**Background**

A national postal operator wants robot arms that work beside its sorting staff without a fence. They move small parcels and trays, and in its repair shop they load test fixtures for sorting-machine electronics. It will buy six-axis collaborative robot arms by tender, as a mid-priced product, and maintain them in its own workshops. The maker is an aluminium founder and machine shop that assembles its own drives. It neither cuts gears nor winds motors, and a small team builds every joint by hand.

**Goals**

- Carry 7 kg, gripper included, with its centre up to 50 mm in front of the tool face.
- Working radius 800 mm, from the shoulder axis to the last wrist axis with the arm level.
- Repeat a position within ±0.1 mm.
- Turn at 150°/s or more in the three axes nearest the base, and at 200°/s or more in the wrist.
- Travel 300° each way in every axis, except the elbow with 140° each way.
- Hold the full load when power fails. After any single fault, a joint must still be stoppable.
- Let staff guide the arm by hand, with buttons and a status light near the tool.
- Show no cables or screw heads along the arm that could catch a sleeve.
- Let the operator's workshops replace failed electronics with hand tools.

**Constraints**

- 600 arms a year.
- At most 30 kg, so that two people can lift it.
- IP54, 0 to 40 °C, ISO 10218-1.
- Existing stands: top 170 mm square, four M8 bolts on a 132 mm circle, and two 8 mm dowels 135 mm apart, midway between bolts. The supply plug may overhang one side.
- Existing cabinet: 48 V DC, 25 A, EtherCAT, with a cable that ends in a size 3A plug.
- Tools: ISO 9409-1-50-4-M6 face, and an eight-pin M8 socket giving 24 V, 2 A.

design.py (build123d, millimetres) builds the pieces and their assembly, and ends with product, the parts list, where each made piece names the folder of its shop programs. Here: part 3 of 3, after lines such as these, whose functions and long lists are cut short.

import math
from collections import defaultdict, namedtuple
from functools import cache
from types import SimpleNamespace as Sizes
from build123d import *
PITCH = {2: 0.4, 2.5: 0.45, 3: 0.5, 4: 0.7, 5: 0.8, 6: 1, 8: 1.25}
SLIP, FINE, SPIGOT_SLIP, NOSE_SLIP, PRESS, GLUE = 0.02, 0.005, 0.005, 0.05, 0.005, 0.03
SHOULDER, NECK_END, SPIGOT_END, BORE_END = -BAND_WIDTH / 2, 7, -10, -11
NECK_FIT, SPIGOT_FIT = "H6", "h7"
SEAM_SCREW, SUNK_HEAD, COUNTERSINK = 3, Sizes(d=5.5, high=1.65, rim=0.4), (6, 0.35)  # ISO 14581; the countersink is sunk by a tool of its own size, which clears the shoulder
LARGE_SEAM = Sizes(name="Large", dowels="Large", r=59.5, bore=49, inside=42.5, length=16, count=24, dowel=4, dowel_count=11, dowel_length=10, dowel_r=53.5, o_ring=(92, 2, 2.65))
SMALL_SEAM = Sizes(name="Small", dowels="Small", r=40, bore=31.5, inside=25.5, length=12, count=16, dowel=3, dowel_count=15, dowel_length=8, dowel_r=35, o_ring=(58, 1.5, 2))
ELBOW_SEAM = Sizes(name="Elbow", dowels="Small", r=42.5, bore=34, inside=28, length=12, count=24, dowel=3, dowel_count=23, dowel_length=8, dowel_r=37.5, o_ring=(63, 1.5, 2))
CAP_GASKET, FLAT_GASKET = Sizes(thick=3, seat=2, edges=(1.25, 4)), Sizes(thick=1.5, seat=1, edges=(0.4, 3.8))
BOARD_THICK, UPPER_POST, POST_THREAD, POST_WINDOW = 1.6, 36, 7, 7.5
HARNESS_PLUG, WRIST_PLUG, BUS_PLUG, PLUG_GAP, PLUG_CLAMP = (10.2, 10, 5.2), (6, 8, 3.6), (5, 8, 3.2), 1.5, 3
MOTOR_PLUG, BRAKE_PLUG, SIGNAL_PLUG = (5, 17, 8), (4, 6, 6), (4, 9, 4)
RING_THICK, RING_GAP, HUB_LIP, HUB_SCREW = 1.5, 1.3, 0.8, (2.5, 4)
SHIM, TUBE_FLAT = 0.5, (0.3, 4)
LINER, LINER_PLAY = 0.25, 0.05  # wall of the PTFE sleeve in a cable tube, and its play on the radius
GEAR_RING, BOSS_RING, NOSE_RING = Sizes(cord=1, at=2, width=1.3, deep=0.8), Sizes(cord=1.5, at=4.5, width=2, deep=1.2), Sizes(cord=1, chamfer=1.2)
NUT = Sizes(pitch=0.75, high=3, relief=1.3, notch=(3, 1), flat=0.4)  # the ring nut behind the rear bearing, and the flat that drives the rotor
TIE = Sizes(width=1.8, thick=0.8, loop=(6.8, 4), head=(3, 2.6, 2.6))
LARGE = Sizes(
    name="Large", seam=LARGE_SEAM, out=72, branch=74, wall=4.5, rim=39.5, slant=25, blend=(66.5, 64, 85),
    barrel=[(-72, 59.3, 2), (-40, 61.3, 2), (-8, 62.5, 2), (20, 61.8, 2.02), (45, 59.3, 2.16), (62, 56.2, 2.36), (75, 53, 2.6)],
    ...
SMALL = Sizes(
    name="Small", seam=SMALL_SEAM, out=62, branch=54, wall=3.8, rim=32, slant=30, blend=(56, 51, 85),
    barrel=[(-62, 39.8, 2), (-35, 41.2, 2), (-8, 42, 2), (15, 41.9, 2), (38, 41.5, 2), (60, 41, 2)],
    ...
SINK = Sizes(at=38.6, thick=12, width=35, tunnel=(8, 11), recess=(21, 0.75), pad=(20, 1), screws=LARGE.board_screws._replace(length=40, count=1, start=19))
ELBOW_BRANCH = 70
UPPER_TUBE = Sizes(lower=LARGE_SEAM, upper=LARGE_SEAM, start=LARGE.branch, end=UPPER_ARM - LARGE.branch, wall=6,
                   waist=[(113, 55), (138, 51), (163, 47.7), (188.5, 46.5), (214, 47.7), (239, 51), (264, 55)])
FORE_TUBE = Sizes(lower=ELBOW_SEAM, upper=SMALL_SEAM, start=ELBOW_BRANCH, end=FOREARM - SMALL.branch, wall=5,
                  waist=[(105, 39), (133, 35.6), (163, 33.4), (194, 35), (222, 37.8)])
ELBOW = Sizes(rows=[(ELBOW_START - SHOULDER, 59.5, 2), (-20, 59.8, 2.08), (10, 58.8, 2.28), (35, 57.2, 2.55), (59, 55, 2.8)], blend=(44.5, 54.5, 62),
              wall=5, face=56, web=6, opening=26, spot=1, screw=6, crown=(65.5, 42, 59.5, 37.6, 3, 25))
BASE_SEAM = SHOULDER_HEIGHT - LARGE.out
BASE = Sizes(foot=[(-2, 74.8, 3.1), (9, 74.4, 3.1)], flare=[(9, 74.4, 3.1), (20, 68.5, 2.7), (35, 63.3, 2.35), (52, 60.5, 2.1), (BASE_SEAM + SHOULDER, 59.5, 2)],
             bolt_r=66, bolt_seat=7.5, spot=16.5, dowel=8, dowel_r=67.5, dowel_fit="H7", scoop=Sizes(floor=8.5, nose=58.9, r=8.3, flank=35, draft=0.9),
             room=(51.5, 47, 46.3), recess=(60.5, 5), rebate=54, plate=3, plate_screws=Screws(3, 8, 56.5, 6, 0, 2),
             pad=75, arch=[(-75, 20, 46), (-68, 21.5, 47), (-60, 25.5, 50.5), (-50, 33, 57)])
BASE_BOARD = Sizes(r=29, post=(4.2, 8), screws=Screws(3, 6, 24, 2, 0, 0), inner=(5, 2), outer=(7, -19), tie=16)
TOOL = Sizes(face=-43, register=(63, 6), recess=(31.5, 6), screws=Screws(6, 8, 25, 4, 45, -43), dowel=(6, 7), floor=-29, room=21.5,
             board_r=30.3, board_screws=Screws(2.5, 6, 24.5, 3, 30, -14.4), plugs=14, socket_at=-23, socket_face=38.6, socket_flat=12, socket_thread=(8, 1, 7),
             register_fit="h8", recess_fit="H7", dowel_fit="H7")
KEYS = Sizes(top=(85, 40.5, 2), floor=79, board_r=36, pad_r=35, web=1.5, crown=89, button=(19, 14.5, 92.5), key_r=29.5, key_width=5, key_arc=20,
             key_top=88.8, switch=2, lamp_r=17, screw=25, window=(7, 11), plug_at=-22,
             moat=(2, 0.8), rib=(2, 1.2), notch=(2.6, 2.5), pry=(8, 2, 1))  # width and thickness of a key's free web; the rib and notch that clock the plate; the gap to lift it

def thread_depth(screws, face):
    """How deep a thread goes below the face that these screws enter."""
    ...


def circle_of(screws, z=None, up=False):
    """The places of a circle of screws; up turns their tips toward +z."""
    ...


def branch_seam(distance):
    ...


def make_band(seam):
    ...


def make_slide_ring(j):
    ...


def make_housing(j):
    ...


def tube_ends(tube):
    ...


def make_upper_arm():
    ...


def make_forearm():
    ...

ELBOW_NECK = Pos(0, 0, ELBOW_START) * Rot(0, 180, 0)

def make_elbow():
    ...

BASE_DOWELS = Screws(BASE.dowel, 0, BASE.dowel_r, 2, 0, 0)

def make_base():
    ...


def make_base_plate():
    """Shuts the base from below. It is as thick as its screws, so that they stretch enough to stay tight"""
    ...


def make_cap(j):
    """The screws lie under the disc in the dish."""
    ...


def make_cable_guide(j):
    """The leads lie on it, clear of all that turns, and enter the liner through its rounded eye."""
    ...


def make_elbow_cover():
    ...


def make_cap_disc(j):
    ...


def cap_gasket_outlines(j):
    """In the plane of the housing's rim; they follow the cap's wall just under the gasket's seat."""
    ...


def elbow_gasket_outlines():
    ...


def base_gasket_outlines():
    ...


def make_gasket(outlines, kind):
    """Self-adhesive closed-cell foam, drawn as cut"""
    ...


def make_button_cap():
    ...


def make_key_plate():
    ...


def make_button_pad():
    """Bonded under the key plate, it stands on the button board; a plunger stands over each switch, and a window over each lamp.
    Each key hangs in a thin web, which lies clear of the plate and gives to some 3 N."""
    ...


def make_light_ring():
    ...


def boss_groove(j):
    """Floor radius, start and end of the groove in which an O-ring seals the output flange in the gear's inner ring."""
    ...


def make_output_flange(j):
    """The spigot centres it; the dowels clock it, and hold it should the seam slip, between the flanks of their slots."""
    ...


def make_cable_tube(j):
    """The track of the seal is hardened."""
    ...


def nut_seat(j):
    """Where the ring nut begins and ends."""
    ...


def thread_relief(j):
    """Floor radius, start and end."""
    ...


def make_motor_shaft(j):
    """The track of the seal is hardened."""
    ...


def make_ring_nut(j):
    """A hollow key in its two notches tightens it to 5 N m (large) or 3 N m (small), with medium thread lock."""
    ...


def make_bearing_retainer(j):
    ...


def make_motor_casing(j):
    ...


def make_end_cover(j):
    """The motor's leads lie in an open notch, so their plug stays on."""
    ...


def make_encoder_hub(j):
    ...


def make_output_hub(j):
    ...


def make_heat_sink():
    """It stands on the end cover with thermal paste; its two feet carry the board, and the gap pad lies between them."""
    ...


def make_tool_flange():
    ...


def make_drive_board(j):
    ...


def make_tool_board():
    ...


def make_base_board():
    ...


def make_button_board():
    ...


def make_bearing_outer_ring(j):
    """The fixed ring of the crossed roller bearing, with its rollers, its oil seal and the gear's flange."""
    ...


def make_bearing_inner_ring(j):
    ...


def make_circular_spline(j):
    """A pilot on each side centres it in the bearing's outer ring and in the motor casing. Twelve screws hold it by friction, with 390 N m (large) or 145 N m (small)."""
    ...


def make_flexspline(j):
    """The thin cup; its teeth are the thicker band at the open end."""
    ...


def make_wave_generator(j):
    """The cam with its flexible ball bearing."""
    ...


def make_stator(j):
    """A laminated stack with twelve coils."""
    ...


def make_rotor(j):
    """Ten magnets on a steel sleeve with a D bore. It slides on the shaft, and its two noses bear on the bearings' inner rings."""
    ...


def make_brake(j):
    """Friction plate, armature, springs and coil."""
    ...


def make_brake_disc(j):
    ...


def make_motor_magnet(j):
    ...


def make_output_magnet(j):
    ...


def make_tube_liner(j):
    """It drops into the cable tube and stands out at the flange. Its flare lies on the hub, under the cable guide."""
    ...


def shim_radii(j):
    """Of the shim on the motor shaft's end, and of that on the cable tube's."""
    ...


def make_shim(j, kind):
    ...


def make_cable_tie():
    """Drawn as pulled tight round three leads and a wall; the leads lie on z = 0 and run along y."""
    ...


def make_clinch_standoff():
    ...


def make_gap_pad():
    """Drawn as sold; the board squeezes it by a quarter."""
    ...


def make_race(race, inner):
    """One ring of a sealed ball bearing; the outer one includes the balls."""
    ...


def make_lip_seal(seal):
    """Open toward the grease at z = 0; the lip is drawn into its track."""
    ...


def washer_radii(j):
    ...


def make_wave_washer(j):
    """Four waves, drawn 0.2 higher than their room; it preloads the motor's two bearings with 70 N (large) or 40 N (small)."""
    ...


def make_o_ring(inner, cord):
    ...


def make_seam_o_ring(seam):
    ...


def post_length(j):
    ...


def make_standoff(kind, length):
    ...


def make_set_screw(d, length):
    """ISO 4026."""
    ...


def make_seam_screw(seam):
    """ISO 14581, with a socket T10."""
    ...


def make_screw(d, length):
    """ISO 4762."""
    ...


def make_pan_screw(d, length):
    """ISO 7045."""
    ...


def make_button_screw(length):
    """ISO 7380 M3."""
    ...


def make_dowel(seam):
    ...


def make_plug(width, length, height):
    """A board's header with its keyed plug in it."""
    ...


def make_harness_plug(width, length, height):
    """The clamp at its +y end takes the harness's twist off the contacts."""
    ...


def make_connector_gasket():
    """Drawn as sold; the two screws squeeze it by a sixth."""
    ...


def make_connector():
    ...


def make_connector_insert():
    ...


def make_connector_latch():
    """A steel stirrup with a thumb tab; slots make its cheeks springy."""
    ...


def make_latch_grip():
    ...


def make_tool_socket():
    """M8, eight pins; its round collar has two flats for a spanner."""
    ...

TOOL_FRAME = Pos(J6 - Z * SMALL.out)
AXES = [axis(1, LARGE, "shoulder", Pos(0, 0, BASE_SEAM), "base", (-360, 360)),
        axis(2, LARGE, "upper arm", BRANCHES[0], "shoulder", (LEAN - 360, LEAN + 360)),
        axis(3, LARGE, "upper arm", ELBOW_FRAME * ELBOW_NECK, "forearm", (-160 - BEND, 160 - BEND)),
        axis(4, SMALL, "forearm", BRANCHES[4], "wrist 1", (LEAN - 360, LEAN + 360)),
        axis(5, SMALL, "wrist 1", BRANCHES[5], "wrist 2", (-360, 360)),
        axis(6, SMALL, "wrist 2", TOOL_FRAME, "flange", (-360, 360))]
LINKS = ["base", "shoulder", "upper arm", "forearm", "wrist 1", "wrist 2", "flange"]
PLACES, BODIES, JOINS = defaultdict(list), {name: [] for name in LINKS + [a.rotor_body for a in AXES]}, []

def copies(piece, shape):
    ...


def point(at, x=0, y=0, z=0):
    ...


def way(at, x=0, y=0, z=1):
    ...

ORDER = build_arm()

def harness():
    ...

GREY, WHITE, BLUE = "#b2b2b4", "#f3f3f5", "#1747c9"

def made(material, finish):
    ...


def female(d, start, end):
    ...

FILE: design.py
def male(d, length, pitch=None):
    return {"male": True, "d": d, "pitch": pitch or PITCH[d], "from": [0, 0, 0], "to": [0, 0, -length]}


def o_ring_piece(inside, cord):
    return {"bought": f"O-ring {inside:g} x {cord:g}", "material": "rubber NBR", "finish": "black rubber"}


def joint_pieces(j):
    def unit(name, grams, finish="steel", **more):
        return {"bought": name, "material": "steel", "finish": finish, "grams": grams, **more}

    def socket_screw(screws):
        return {"bought": f"ISO4762 M{screws.d}x{screws.length}"}

    def standoff(kind, length):
        return {"bought": f"hexagon standoff M{kind.d} x {length}, steel, male and female", "material": "steel", "finish": "zinc steel",
                "threads": [male(kind.d, kind.stud), female(kind.d, [0, 0, length], [0, 0, length - POST_THREAD])]}

    def threads(screws, face, depth=None, up=False):
        return [female(screws.d, point(at), point(at, z=-(depth or thread_depth(screws, face)))) for at in circle_of(screws, face, up)]

    def lip_seal(seal):
        return {"bought": f"shaft seal {seal.bore} x {seal.outside} x {seal.width}", "material": "rubber NBR", "finish": "black rubber"}

    def nut_thread(male, start):
        return [{"male": male, "d": j.rear.bore, "pitch": NUT.pitch, "from": [0, 0, nut_seat(j)[1]], "to": [0, 0, start]}]

    def race(bearing):
        if bearing.name in ("6803", "6804", "6805"):
            return {"bought": f"BEARING {bearing.name}"}
        return {"bought": f"ball bearing {bearing.name}-2RS, {bearing.bore} x {bearing.outside} x {bearing.width}", "material": "steel", "finish": "steel"}

    seam, housing, cap = j.seam, *((GREY, WHITE) if j is LARGE else (WHITE, GREY))
    outer, inner, spline, cup, cam = j.gear_grams
    magnet = {"bought": f"nonius encoder ring {2 * j.magnet[1]:g} x {2 * j.magnet[0]:g} x {RING_THICK}, two tracks of 32 and 31 pole pairs, on a steel back",
              "material": "ferrite", "finish": "black plastic", "grams": 5 if j is LARGE else 4}
    pieces = {
        "housing": made("aluminium A356", f"{housing} paint"), "cap": made("ABS", f"{cap} plastic"), "cap disc": made("ABS", f"{cap} plastic"),
        "cap gasket": made("foam", "grey foam"), "band": made("silicone", f"{BLUE} plastic"), "slide ring": made("PTFE", "#dfe3ee plastic"),
        "output flange": made("aluminium 7075-T6", "aluminium"), "cable tube": made("steel C45", "steel"), "cable guide": made("ABS", "black plastic"),
        "motor shaft": {**made("alloy steel 42CrMo4", "steel"), "threads": nut_thread(True, thread_relief(j)[2])},
        "ring nut": {**made("free-cutting steel 11SMnPb30", "blackened steel"), "threads": nut_thread(False, nut_seat(j)[0])},
        "motor casing": made("aluminium 6061-T6", "aluminium"), "end cover": made("aluminium 6061-T6", "aluminium"), "encoder hub": made("aluminium 6061-T6", "aluminium"),
        "bearing retainer": made("aluminium 6061-T6", "aluminium"), "output hub": made("aluminium 6061-T6", "aluminium"), "drive board": made("FR4", "green plastic"),
        "output bearing outer": unit(j.gear, outer, threads=threads(j.spline_screws, j.spline[1])),
        "output bearing inner": unit(j.gear, inner, threads=threads(j.flange_screws, j.plate[2], up=True)),
        "circular spline": unit(j.gear, spline, "blackened steel", threads=threads(j.casing_screws, j.spline[2], j.spline[2] - j.spline[1])),
        "flexspline": unit(j.gear, cup), "wave generator": unit(j.gear, cam),
        "stator": unit(j.motor, j.motor_grams[0], "copper"), "rotor": unit(j.motor, j.motor_grams[1], "blackened steel"),
        "brake": unit(j.brake_name, j.brake_grams[0], "blackened steel"), "brake disc": unit(j.brake_name, j.brake_grams[1]),
        "motor magnet": magnet, "output magnet": magnet,
        "tube liner": {"bought": f"PTFE sleeve {2 * (j.tube[0] - LINER_PLAY):g} x {LINER}, flared at one end", "material": "PTFE", "finish": "white plastic"},
        **{f"{kind} bearing {side}": race(bearing) for kind, bearing in (("front", j.front), ("rear", j.rear), ("tube", j.steady)) for side in ("inner", "outer")},
        "shaft seal": lip_seal(j.seal), "tube seal": lip_seal(j.tube_seal), "gear O ring": o_ring_piece(2 * j.spline_pilot, GEAR_RING.cord),
        "retainer O ring": o_ring_piece(j.front.outside, NOSE_RING.cord), "boss O ring": o_ring_piece(j.boss_ring, BOSS_RING.cord),
        **{f"{kind} shim": {"bought": f"shim ring {2 * inner:g} x {2 * outer:g} x {SHIM}, chosen from a set", "material": "steel", "finish": "steel"} for kind, (inner, outer) in shim_radii(j).items()},
        "wave washer": {"bought": f"wave washer {2 * washer_radii(j)[0]:g} x {2 * washer_radii(j)[1]:g} x {j.washer[0]}, free height {j.washer[2]}", "material": "spring steel", "finish": "blackened steel", "flexible": True},
        "lower standoff": standoff(j.standoff, post_length(j)), "upper standoff": standoff(j.post, UPPER_POST),
        **{f"{kind} screw": socket_screw(getattr(j, f"{kind}_screws")) for kind in ("flange", "mount", "spline", "casing", "shaft", "retainer", "cover", "brake", "board")},
        "cap screw": {"bought": f"ISO7045 M{j.post.d}x{j.cap_screw}"}, "dowel": {"bought": f"ISO2338 {seam.dowel}x{seam.dowel_length}"}}
    return {f"{j.name} {kind}": piece for kind, piece in pieces.items()}


def all_pieces():
    connector, plug = "shielded bulkhead connector size 3A with latch, 48 V 25 A and bus", {"material": "PA6", "finish": "#e8e4d8 plastic"}
    seams = (LARGE_SEAM, SMALL_SEAM, ELBOW_SEAM)
    pieces = {
        **joint_pieces(LARGE), **joint_pieces(SMALL),
        **{f"{seam.name} O ring": o_ring_piece(*seam.o_ring[:2]) for seam in seams},
        **{f"{seam.name} seam screw": {"bought": f"countersunk screw with hexalobular socket ISO 14581 M{SEAM_SCREW}x{seam.length}, 10.9", "material": "steel",
                                       "finish": "zinc steel", "threads": [{**male(SEAM_SCREW, seam.length), "from": [0, 0, -SUNK_HEAD.high]}]} for seam in seams},
        "Heat sink": made("aluminium 6061-T6", "aluminium"), "Heat sink screw": {"bought": f"ISO4762 M{SINK.screws.d}x{SINK.screws.length}"},
        "Gap pad": {"bought": f"self-adhesive thermal gap pad {SINK.pad[0]} x {SINK.thick} x {SINK.pad[1]}, 3 W/m K", "material": "silicone", "finish": "grey rubber"},
        "Hub screw": {"bought": f"ISO4026 M{HUB_SCREW[0]}x{HUB_SCREW[1]}"},
        "Cable tie": {"bought": f"miniature cable tie {TIE.width} wide", "material": "PA6", "finish": "white plastic", "flexible": True},
        "Base board": made("FR4", "green plastic"), "Clinch standoff": {"bought": f"STANDOFF M{BASE_BOARD.screws.d}x{BASE_BOARD.post[1]}"},
        "Base board screw": {"bought": f"ISO4762 M{BASE_BOARD.screws.d}x{BASE_BOARD.screws.length}"},
        "Base": made("aluminium A356", f"{GREY} paint"), "Base plate": made("aluminium 5052-H32", "aluminium"), "Base gasket": made("foam", "grey foam"),
        "Upper arm": made("aluminium A356", f"{GREY} paint"), "Forearm": made("aluminium A356", f"{WHITE} paint"), "Elbow": made("aluminium A356", f"{WHITE} paint"),
        "Elbow cover": made("ABS", f"{WHITE} plastic"), "Elbow gasket": made("foam", "white foam"), "Elbow band": made("silicone", f"{BLUE} plastic"),
        "Button cap": made("ABS", f"{GREY} plastic"), "Key plate": made("ABS", "#dcdcde plastic"), "Button pad": made("rubber EPDM", "black rubber"),
        "Light ring": made("acrylic", "clear"), "Button board": made("FR4", "green plastic"), "Tool flange": made("aluminium 6061-T6", "aluminium"), "Tool board": made("FR4", "green plastic"),
        "Connector": {"bought": connector, "material": "zinc", "finish": "zinc steel", "grams": 30},
        "Connector insert": {"bought": connector, "material": "PC", "finish": "black plastic", "grams": 18},
        "Connector latch": {"bought": connector, "material": "steel", "finish": "chrome", "grams": 9},
        "Latch grip": {"bought": connector, "material": "PA6", "finish": "black plastic", "grams": 1},
        "Connector gasket": {"bought": "flange gasket for a 3A housing", "material": "rubber NBR", "finish": "black rubber"},
        "Connector screw": {"bought": "ISO4762 M3x8"}, "Elbow cover screw": {"bought": f"ISO7045 M{LARGE.post.d}x{ELBOW.screw}"}, "Base plate screw": {"bought": f"ISO7380 M3x{BASE.plate_screws.length}"},
        "Tool socket": {"bought": "M8 panel socket with its own seal, 8 pins, 24 V 2 A", "material": "brass", "finish": "chrome", "grams": 8,
                        "threads": [male(TOOL.socket_thread[0], TOOL.socket_thread[2], TOOL.socket_thread[1])]},
        "Tool board screw": {"bought": f"ISO4762 M2.5x{TOOL.board_screws.length}"}, "Button cap screw": {"bought": f"ISO7045 M{SMALL.post.d}x{KEYS.screw}"},
        "Harness plug": {"bought": "locking header and plug with cable clamp, 2 contacts 60 V 25 A", "grams": 2, **plug},
        "Wrist plug": {"bought": "locking header and plug with cable clamp, 2 contacts 60 V 12 A", "grams": 0.6, **plug},
        "Bus plug": {"bought": "locking header and plug with cable clamp, 4 contacts 1 A", "grams": 0.3, **plug},
        "Motor plug": {"bought": "locking header and plug, 3 contacts 60 V 20 A and 2 for signals", "grams": 2, **plug},
        "Brake plug": {"bought": "locking header and plug, 2 contacts 2 A", "grams": 0.5, **plug},
        "Signal plug": {"bought": "locking header and plug, 8 contacts 2 A", "grams": 0.5, **plug}}
    return {name: piece if "bought" in piece else {"folder": name.lower().replace(" ", "_"), **piece} for name, piece in pieces.items()}


def seam_fits():
    """The necks of the castings are fine bored, and every spigot is finished to size."""
    necks = {"Base": [(LARGE_SEAM, Pos(0, 0, BASE_SEAM))], "Elbow": [(LARGE_SEAM, ELBOW_NECK), (ELBOW_SEAM, branch_seam(ELBOW_BRANCH))],
             **{f"{j.name} housing": [(j.seam, branch_seam(j.branch))] for j in (LARGE, SMALL)}}
    spigots = {"Upper arm": tube_ends(UPPER_TUBE), "Forearm": tube_ends(FORE_TUBE), **{f"{j.name} output flange": [(j.seam, Pos())] for j in (LARGE, SMALL)}}
    return {name: {"features": [{"at": point(at, seam.bore - play, 0, NECK_END / 2), "size": fit} for seam, at in seams]}
            for pieces, play, fit in ((necks, 0, NECK_FIT), (spigots, SPIGOT_SLIP, SPIGOT_FIT)) for name, seams in pieces.items()}


def all_fits():
    """Besides the seams: the dowel holes that locate the base on its stand, and the three ISO 9409-1 faces that locate a tool."""
    fits = seam_fits()
    fits["Base"]["features"] += [{"at": point(at, BASE.dowel / 2, 0, BASE.dowel / 2), "size": BASE.dowel_fit} for at in circle_of(BASE_DOWELS)]
    faces = [(0, TOOL.register, TOOL.register_fit), (0, TOOL.recess, TOOL.recess_fit), (TOOL.screws.r, TOOL.dowel, TOOL.dowel_fit)]
    fits["Tool flange"] = {"features": [{"at": [x + d / 2, 0, TOOL.face + length / 2], "size": fit} for x, (d, length), fit in faces]}
    return fits


def hinges():
    """The ranges are the controller's; there are no hard stops. Beyond 142 degrees of bend it must turn the wrist aside, or the flange meets the J2 housing."""
    joints, couples, drives = [], [], []
    for a, before, after in zip(AXES, LINKS, LINKS[1:]):
        j, c, line = a.size, a.copy, {"type": "hinge", "at": point(a.drive), "axis": way(a.drive)}
        joints += [{"name": a.name, "on": before, "moves": after, "range": list(a.span), **line}, {"name": a.rotor_body, "on": a.body, "moves": a.rotor_body, **line}]
        # The cup turns against the cam; where the output stands and the housing turns, housing and cam turn the same way.
        couples.append({"follows": a.rotor_body, "drive": a.name, "ratio": j.ratio if a.body == after else -j.ratio, "between": c["wave generator"] + c["flexspline"], "unit": True})
        # Rated torque is the motor's through the gear at 75% efficiency or so; the peak is the most that the gear may take again and again.
        drives.append({"joint": a.name, "by": c["stator"] + c["rotor"], "rated": j.rated, "peak": j.peak, "speed": j.speed, "brake": True})
    return {"joints": joints, "couples": couples, "drives": drives}


if __name__ == "__main__":
    assembly = Compound(children=[
        *copies("Base", make_base()),  # Base
        *copies("Base plate", make_base_plate()),  # Base plate
        *copies("Base board", make_base_board()),  # Base board
        *copies("Clinch standoff", make_clinch_standoff()),  # Clinch standoff

        *copies("Base board screw", make_screw(*BASE_BOARD.screws[:2])),  # Base board screw
        *copies("Base gasket", make_gasket(base_gasket_outlines(), FLAT_GASKET)),  # Base gasket
        *copies("Upper arm", make_upper_arm()),  # Upper arm
        *copies("Elbow", make_elbow()),  # Elbow
        *copies("Elbow cover", make_elbow_cover()),  # Elbow cover
        *copies("Elbow gasket", make_gasket(elbow_gasket_outlines(), FLAT_GASKET)),  # Elbow gasket
        *copies("Elbow band", make_band(ELBOW_SEAM)),  # Elbow band
        *copies("Elbow O ring", make_seam_o_ring(ELBOW_SEAM)),  # Elbow O ring
        *copies("Elbow seam screw", make_seam_screw(ELBOW_SEAM)),  # Elbow seam screw
        *copies("Elbow cover screw", make_pan_screw(LARGE.post.d, ELBOW.screw)),  # Elbow cover screw
        *copies("Forearm", make_forearm()),  # Forearm
        *copies("Button cap", make_button_cap()),  # Button cap
        *copies("Key plate", make_key_plate()),  # Key plate
        *copies("Button pad", make_button_pad()),  # Button pad
        *copies("Light ring", make_light_ring()),  # Light ring
        *copies("Button board", make_button_board()),  # Button board
        *copies("Tool flange", make_tool_flange()),  # Tool flange
        *copies("Tool board", make_tool_board()),  # Tool board
        *copies("Heat sink", make_heat_sink()),  # Heat sink
        *copies("Gap pad", make_gap_pad()),  # Gap pad
        *copies("Heat sink screw", make_screw(*SINK.screws[:2])),  # Heat sink screw
        *copies("Hub screw", make_set_screw(*HUB_SCREW)),  # Hub screw
        *copies("Cable tie", make_cable_tie()),  # Cable tie
        *copies("Large housing", make_housing(LARGE)),  # Large housing
        *copies("Large cap", make_cap(LARGE)),  # Large cap
        *copies("Large cap disc", make_cap_disc(LARGE)),  # Large cap disc
        *copies("Large cap gasket", make_gasket(cap_gasket_outlines(LARGE), CAP_GASKET)),  # Large cap gasket
        *copies("Large band", make_band(LARGE_SEAM)),  # Large band
        *copies("Large slide ring", make_slide_ring(LARGE)),  # Large slide ring
        *copies("Large output flange", make_output_flange(LARGE)),  # Large output flange
        *copies("Large cable tube", make_cable_tube(LARGE)),  # Large cable tube
        *copies("Large motor shaft", make_motor_shaft(LARGE)),  # Large motor shaft
        *copies("Large ring nut", make_ring_nut(LARGE)),  # Large ring nut
        *copies("Large bearing retainer", make_bearing_retainer(LARGE)),  # Large bearing retainer
        *copies("Large motor casing", make_motor_casing(LARGE)),  # Large motor casing
        *copies("Large end cover", make_end_cover(LARGE)),  # Large end cover
        *copies("Large encoder hub", make_encoder_hub(LARGE)),  # Large encoder hub
        *copies("Large output hub", make_output_hub(LARGE)),  # Large output hub
        *copies("Large cable guide", make_cable_guide(LARGE)),  # Large cable guide
        *copies("Large drive board", make_drive_board(LARGE)),  # Large drive board
        *copies("Large output bearing outer", make_bearing_outer_ring(LARGE)),  # Large output bearing outer
        *copies("Large output bearing inner", make_bearing_inner_ring(LARGE)),  # Large output bearing inner
        *copies("Large circular spline", make_circular_spline(LARGE)),  # Large circular spline
        *copies("Large flexspline", make_flexspline(LARGE)),  # Large flexspline
        *copies("Large wave generator", make_wave_generator(LARGE)),  # Large wave generator
        *copies("Large stator", make_stator(LARGE)),  # Large stator
        *copies("Large rotor", make_rotor(LARGE)),  # Large rotor
        *copies("Large brake", make_brake(LARGE)),  # Large brake
        *copies("Large brake disc", make_brake_disc(LARGE)),  # Large brake disc
        *copies("Large motor magnet", make_motor_magnet(LARGE)),  # Large motor magnet
        *copies("Large output magnet", make_output_magnet(LARGE)),  # Large output magnet
        *copies("Large tube liner", make_tube_liner(LARGE)),  # Large tube liner
        *copies("Large front bearing inner", make_race(LARGE.front, inner=True)),  # Large front bearing inner
        *copies("Large front bearing outer", make_race(LARGE.front, inner=False)),  # Large front bearing outer
        *copies("Large rear bearing inner", make_race(LARGE.rear, inner=True)),  # Large rear bearing inner
        *copies("Large rear bearing outer", make_race(LARGE.rear, inner=False)),  # Large rear bearing outer
        *copies("Large tube bearing inner", make_race(LARGE.steady, inner=True)),  # Large tube bearing inner
        *copies("Large tube bearing outer", make_race(LARGE.steady, inner=False)),  # Large tube bearing outer
        *copies("Large shaft seal", make_lip_seal(LARGE.seal)),  # Large shaft seal
        *copies("Large tube seal", make_lip_seal(LARGE.tube_seal)),  # Large tube seal
        *copies("Large gear O ring", make_o_ring(LARGE.spline_pilot, GEAR_RING.cord)),  # Large gear O ring
        *copies("Large retainer O ring", make_o_ring(LARGE.front.outside / 2 - 0.1, NOSE_RING.cord)),  # Large retainer O ring
        *copies("Large boss O ring", make_o_ring(boss_groove(LARGE)[0], BOSS_RING.cord)),  # Large boss O ring
        *copies("Large shaft shim", make_shim(LARGE, "shaft")),  # Large shaft shim
        *copies("Large tube shim", make_shim(LARGE, "tube")),  # Large tube shim
        *copies("Large wave washer", make_wave_washer(LARGE)),  # Large wave washer
        *copies("Large O ring", make_seam_o_ring(LARGE_SEAM)),  # Large O ring
        *copies("Large lower standoff", make_standoff(LARGE.standoff, post_length(LARGE))),  # Large lower standoff
        *copies("Large upper standoff", make_standoff(LARGE.post, UPPER_POST)),  # Large upper standoff
        *copies("Large flange screw", make_screw(*LARGE.flange_screws[:2])),  # Large flange screw
        *copies("Large mount screw", make_screw(*LARGE.mount_screws[:2])),  # Large mount screw
        *copies("Large spline screw", make_screw(*LARGE.spline_screws[:2])),  # Large spline screw
        *copies("Large casing screw", make_screw(*LARGE.casing_screws[:2])),  # Large casing screw
        *copies("Large shaft screw", make_screw(*LARGE.shaft_screws[:2])),  # Large shaft screw
        *copies("Large retainer screw", make_screw(*LARGE.retainer_screws[:2])),  # Large retainer screw
        *copies("Large cover screw", make_screw(*LARGE.cover_screws[:2])),  # Large cover screw
        *copies("Large brake screw", make_screw(*LARGE.brake_screws[:2])),  # Large brake screw
        *copies("Large board screw", make_screw(*LARGE.board_screws[:2])),  # Large board screw
        *copies("Large cap screw", make_pan_screw(LARGE.post.d, LARGE.cap_screw)),  # Large cap screw
        *copies("Large seam screw", make_seam_screw(LARGE_SEAM)),  # Large seam screw
        *copies("Large dowel", make_dowel(LARGE_SEAM)),  # Large dowel
        *copies("Small housing", make_housing(SMALL)),  # Small housing
        *copies("Small cap", make_cap(SMALL)),  # Small cap
        *copies("Small cap disc", make_cap_disc(SMALL)),  # Small cap disc
        *copies("Small cap gasket", make_gasket(cap_gasket_outlines(SMALL), CAP_GASKET)),  # Small cap gasket
        *copies("Small band", make_band(SMALL_SEAM)),  # Small band
        *copies("Small slide ring", make_slide_ring(SMALL)),  # Small slide ring
        *copies("Small output flange", make_output_flange(SMALL)),  # Small output flange
        *copies("Small cable tube", make_cable_tube(SMALL)),  # Small cable tube
        *copies("Small motor shaft", make_motor_shaft(SMALL)),  # Small motor shaft
        *copies("Small ring nut", make_ring_nut(SMALL)),  # Small ring nut
        *copies("Small bearing retainer", make_bearing_retainer(SMALL)),  # Small bearing retainer
        *copies("Small motor casing", make_motor_casing(SMALL)),  # Small motor casing
        *copies("Small end cover", make_end_cover(SMALL)),  # Small end cover
        *copies("Small encoder hub", make_encoder_hub(SMALL)),  # Small encoder hub
        *copies("Small output hub", make_output_hub(SMALL)),  # Small output hub
        *copies("Small cable guide", make_cable_guide(SMALL)),  # Small cable guide
        *copies("Small drive board", make_drive_board(SMALL)),  # Small drive board
        *copies("Small output bearing outer", make_bearing_outer_ring(SMALL)),  # Small output bearing outer
        *copies("Small output bearing inner", make_bearing_inner_ring(SMALL)),  # Small output bearing inner
        *copies("Small circular spline", make_circular_spline(SMALL)),  # Small circular spline
        *copies("Small flexspline", make_flexspline(SMALL)),  # Small flexspline
        *copies("Small wave generator", make_wave_generator(SMALL)),  # Small wave generator
        *copies("Small stator", make_stator(SMALL)),  # Small stator
        *copies("Small rotor", make_rotor(SMALL)),  # Small rotor
        *copies("Small brake", make_brake(SMALL)),  # Small brake
        *copies("Small brake disc", make_brake_disc(SMALL)),  # Small brake disc
        *copies("Small motor magnet", make_motor_magnet(SMALL)),  # Small motor magnet
        *copies("Small output magnet", make_output_magnet(SMALL)),  # Small output magnet
        *copies("Small tube liner", make_tube_liner(SMALL)),  # Small tube liner
        *copies("Small front bearing inner", make_race(SMALL.front, inner=True)),  # Small front bearing inner
        *copies("Small front bearing outer", make_race(SMALL.front, inner=False)),  # Small front bearing outer
        *copies("Small rear bearing inner", make_race(SMALL.rear, inner=True)),  # Small rear bearing inner
        *copies("Small rear bearing outer", make_race(SMALL.rear, inner=False)),  # Small rear bearing outer
        *copies("Small tube bearing inner", make_race(SMALL.steady, inner=True)),  # Small tube bearing inner
        *copies("Small tube bearing outer", make_race(SMALL.steady, inner=False)),  # Small tube bearing outer
        *copies("Small shaft seal", make_lip_seal(SMALL.seal)),  # Small shaft seal
        *copies("Small tube seal", make_lip_seal(SMALL.tube_seal)),  # Small tube seal
        *copies("Small gear O ring", make_o_ring(SMALL.spline_pilot, GEAR_RING.cord)),  # Small gear O ring
        *copies("Small retainer O ring", make_o_ring(SMALL.front.outside / 2 - 0.1, NOSE_RING.cord)),  # Small retainer O ring
        *copies("Small boss O ring", make_o_ring(boss_groove(SMALL)[0], BOSS_RING.cord)),  # Small boss O ring
        *copies("Small shaft shim", make_shim(SMALL, "shaft")),  # Small shaft shim
        *copies("Small tube shim", make_shim(SMALL, "tube")),  # Small tube shim
        *copies("Small wave washer", make_wave_washer(SMALL)),  # Small wave washer
        *copies("Small O ring", make_seam_o_ring(SMALL_SEAM)),  # Small O ring
        *copies("Small lower standoff", make_standoff(SMALL.standoff, post_length(SMALL))),  # Small lower standoff
        *copies("Small upper standoff", make_standoff(SMALL.post, UPPER_POST)),  # Small upper standoff
        *copies("Small flange screw", make_screw(*SMALL.flange_screws[:2])),  # Small flange screw
        *copies("Small mount screw", make_screw(*SMALL.mount_screws[:2])),  # Small mount screw
        *copies("Small spline screw", make_screw(*SMALL.spline_screws[:2])),  # Small spline screw
        *copies("Small casing screw", make_screw(*SMALL.casing_screws[:2])),  # Small casing screw
        *copies("Small shaft screw", make_screw(*SMALL.shaft_screws[:2])),  # Small shaft screw
        *copies("Small retainer screw", make_screw(*SMALL.retainer_screws[:2])),  # Small retainer screw
        *copies("Small cover screw", make_screw(*SMALL.cover_screws[:2])),  # Small cover screw
        *copies("Small brake screw", make_screw(*SMALL.brake_screws[:2])),  # Small brake screw
        *copies("Small board screw", make_screw(*SMALL.board_screws[:2])),  # Small board screw
        *copies("Small cap screw", make_pan_screw(SMALL.post.d, SMALL.cap_screw)),  # Small cap screw
        *copies("Small seam screw", make_seam_screw(SMALL_SEAM)),  # Small seam screw
        *copies("Small dowel", make_dowel(SMALL_SEAM)),  # Small dowel
        *copies("Connector", make_connector()),  # Connector
        *copies("Connector insert", make_connector_insert()),  # Connector insert
        *copies("Connector latch", make_connector_latch()),  # Connector latch
        *copies("Latch grip", make_latch_grip()),  # Latch grip
        *copies("Connector gasket", make_connector_gasket()),  # Connector gasket
        *copies("Connector screw", make_screw(3, 8)),  # Connector screw
        *copies("Base plate screw", make_button_screw(BASE.plate_screws.length)),  # Base plate screw
        *copies("Tool socket", make_tool_socket()),  # Tool socket
        *copies("Tool board screw", make_screw(*TOOL.board_screws[:2])),  # Tool board screw
        *copies("Button cap screw", make_pan_screw(SMALL.post.d, KEYS.screw)),  # Button cap screw
        *copies("Harness plug", make_harness_plug(*HARNESS_PLUG)),  # Harness plug
        *copies("Wrist plug", make_harness_plug(*WRIST_PLUG)),  # Wrist plug
        *copies("Bus plug", make_harness_plug(*BUS_PLUG)),  # Bus plug
        *copies("Motor plug", make_plug(*MOTOR_PLUG)),  # Motor plug
        *copies("Brake plug", make_plug(*BRAKE_PLUG)),  # Brake plug
        *copies("Signal plug", make_plug(*SIGNAL_PLUG)),  # Signal plug
    ])

    product = {
        "name": "Six-axis collaborative robot arm, 7 kg, 800 mm",
        "yearly": 600,
        "pieces": all_pieces(),
        "bodies": BODIES,
        "joins": JOINS,
        "tolerances": all_fits(),
        **hinges(),
        "tools": [{"on": "Tool flange-1", "at": point(TOOL_FRAME, z=TOOL.face), "payload_kg": 7}],
        # Rails. 48 V, 25 A peak, from the cabinet through the base connector; the controller plans moves so that all drives together stay within it.
        # The red and black wires pass it from board to board, 1.5 mm2 as far as J4 and 0.75 mm2 beyond, and the grey cable the EtherCAT bus,
        # which the base board's transformer isolates from the cabinet's cable.
        # A large board has a 20 A fuse for its own drive. A small one has a 12 A fuse for its drive and all that follows, which guards the thin wires.
        # Each drive board makes 12 V, 0.5 A for its gate driver, and from that 3.3 V, 0.5 A for its logic and 5 V, 0.15 A for its encoders;
        # the tool board makes 24 V, 2 A for the tool socket, behind a current-limited switch, and its own 3.3 V straight from the 48 V.
        # Motors, 12 A and 19 A peak (J1 to J3), 4 A and 7 A peak (J4 to J6): the three-phase bridge of the joint's own board, by the orange leads.
        # One thermistor watches the bridge, and another, by the white leads, the winding.
        # When a winding reaches its limit, which is to be found by test, the controller stops the arm and rests it on its brakes.
        # Brakes, 24 V 0.3 A: pulsed from 48 V through a 0.5 A fuse and two switches of the same board, by the blue lead.
        # Each drive has two channels. The controller works the bridge and the brake's low switch; a monitor chip holds the gate driver's supply and the brake's high switch.
        # Either can take the torque away and drop the brake alone, and both read the switches back.
        # Encoders: a chip on each side of that board, with no lead; both are absolute over a turn, to 19 bits. The output's tells which turn the motor is in,
        # and the motor's gives the phase and the fine angle. Whole turns of the joint are kept in memory while the brake holds.
        # Buttons and lamp: the J6 board, by the short grey lead. Tool inputs and outputs: the tool board, by the socket's lead.
        # Main fuse, braking resistor and emergency stop are in the cabinet. The stop slows the arm and cuts the 48 V; the boards drop the brakes, and springs close them.
        # Should the supply be lost in a move, each board shorts its motor above 56 V, and a suppressor takes the first spike.
        # The connector's earth contact and the cable's shield lie on its housing, whose two screws bond it to the base.
        "cables": harness(),
        "order": ORDER,
        "show": [{"move": {"J1": -60, "J2": 60, "J3": 10, "J4": 70, "J6": -170}, "seconds": 1.5},
                 {"move": {"J2": 85, "J3": 5, "J4": 90}, "seconds": 0.7},
                 {"move": {"J2": 55, "J3": -5, "J4": 50}, "seconds": 0.7},
                 {"move": {"J1": 60, "J2": 70, "J3": -30, "J4": 40, "J5": 90, "J6": 195}, "seconds": 1.8},
                 {"move": {"J2": 90, "J3": -15, "J4": 75, "J5": 0}, "seconds": 0.8},
                 {"move": {"J1": 0, "J2": 0, "J3": 0, "J4": 0, "J6": 0}, "seconds": 1.5}],
        "stands": False,
        "mounted": ["Base-1"],
        "spec": {"grams": 24500, "volts": 48, "watts": 150, "ip": 54, "mates": [["Tool flange-1", "PCD 50"], ["Base-1", "PCD 132"]]},
    }
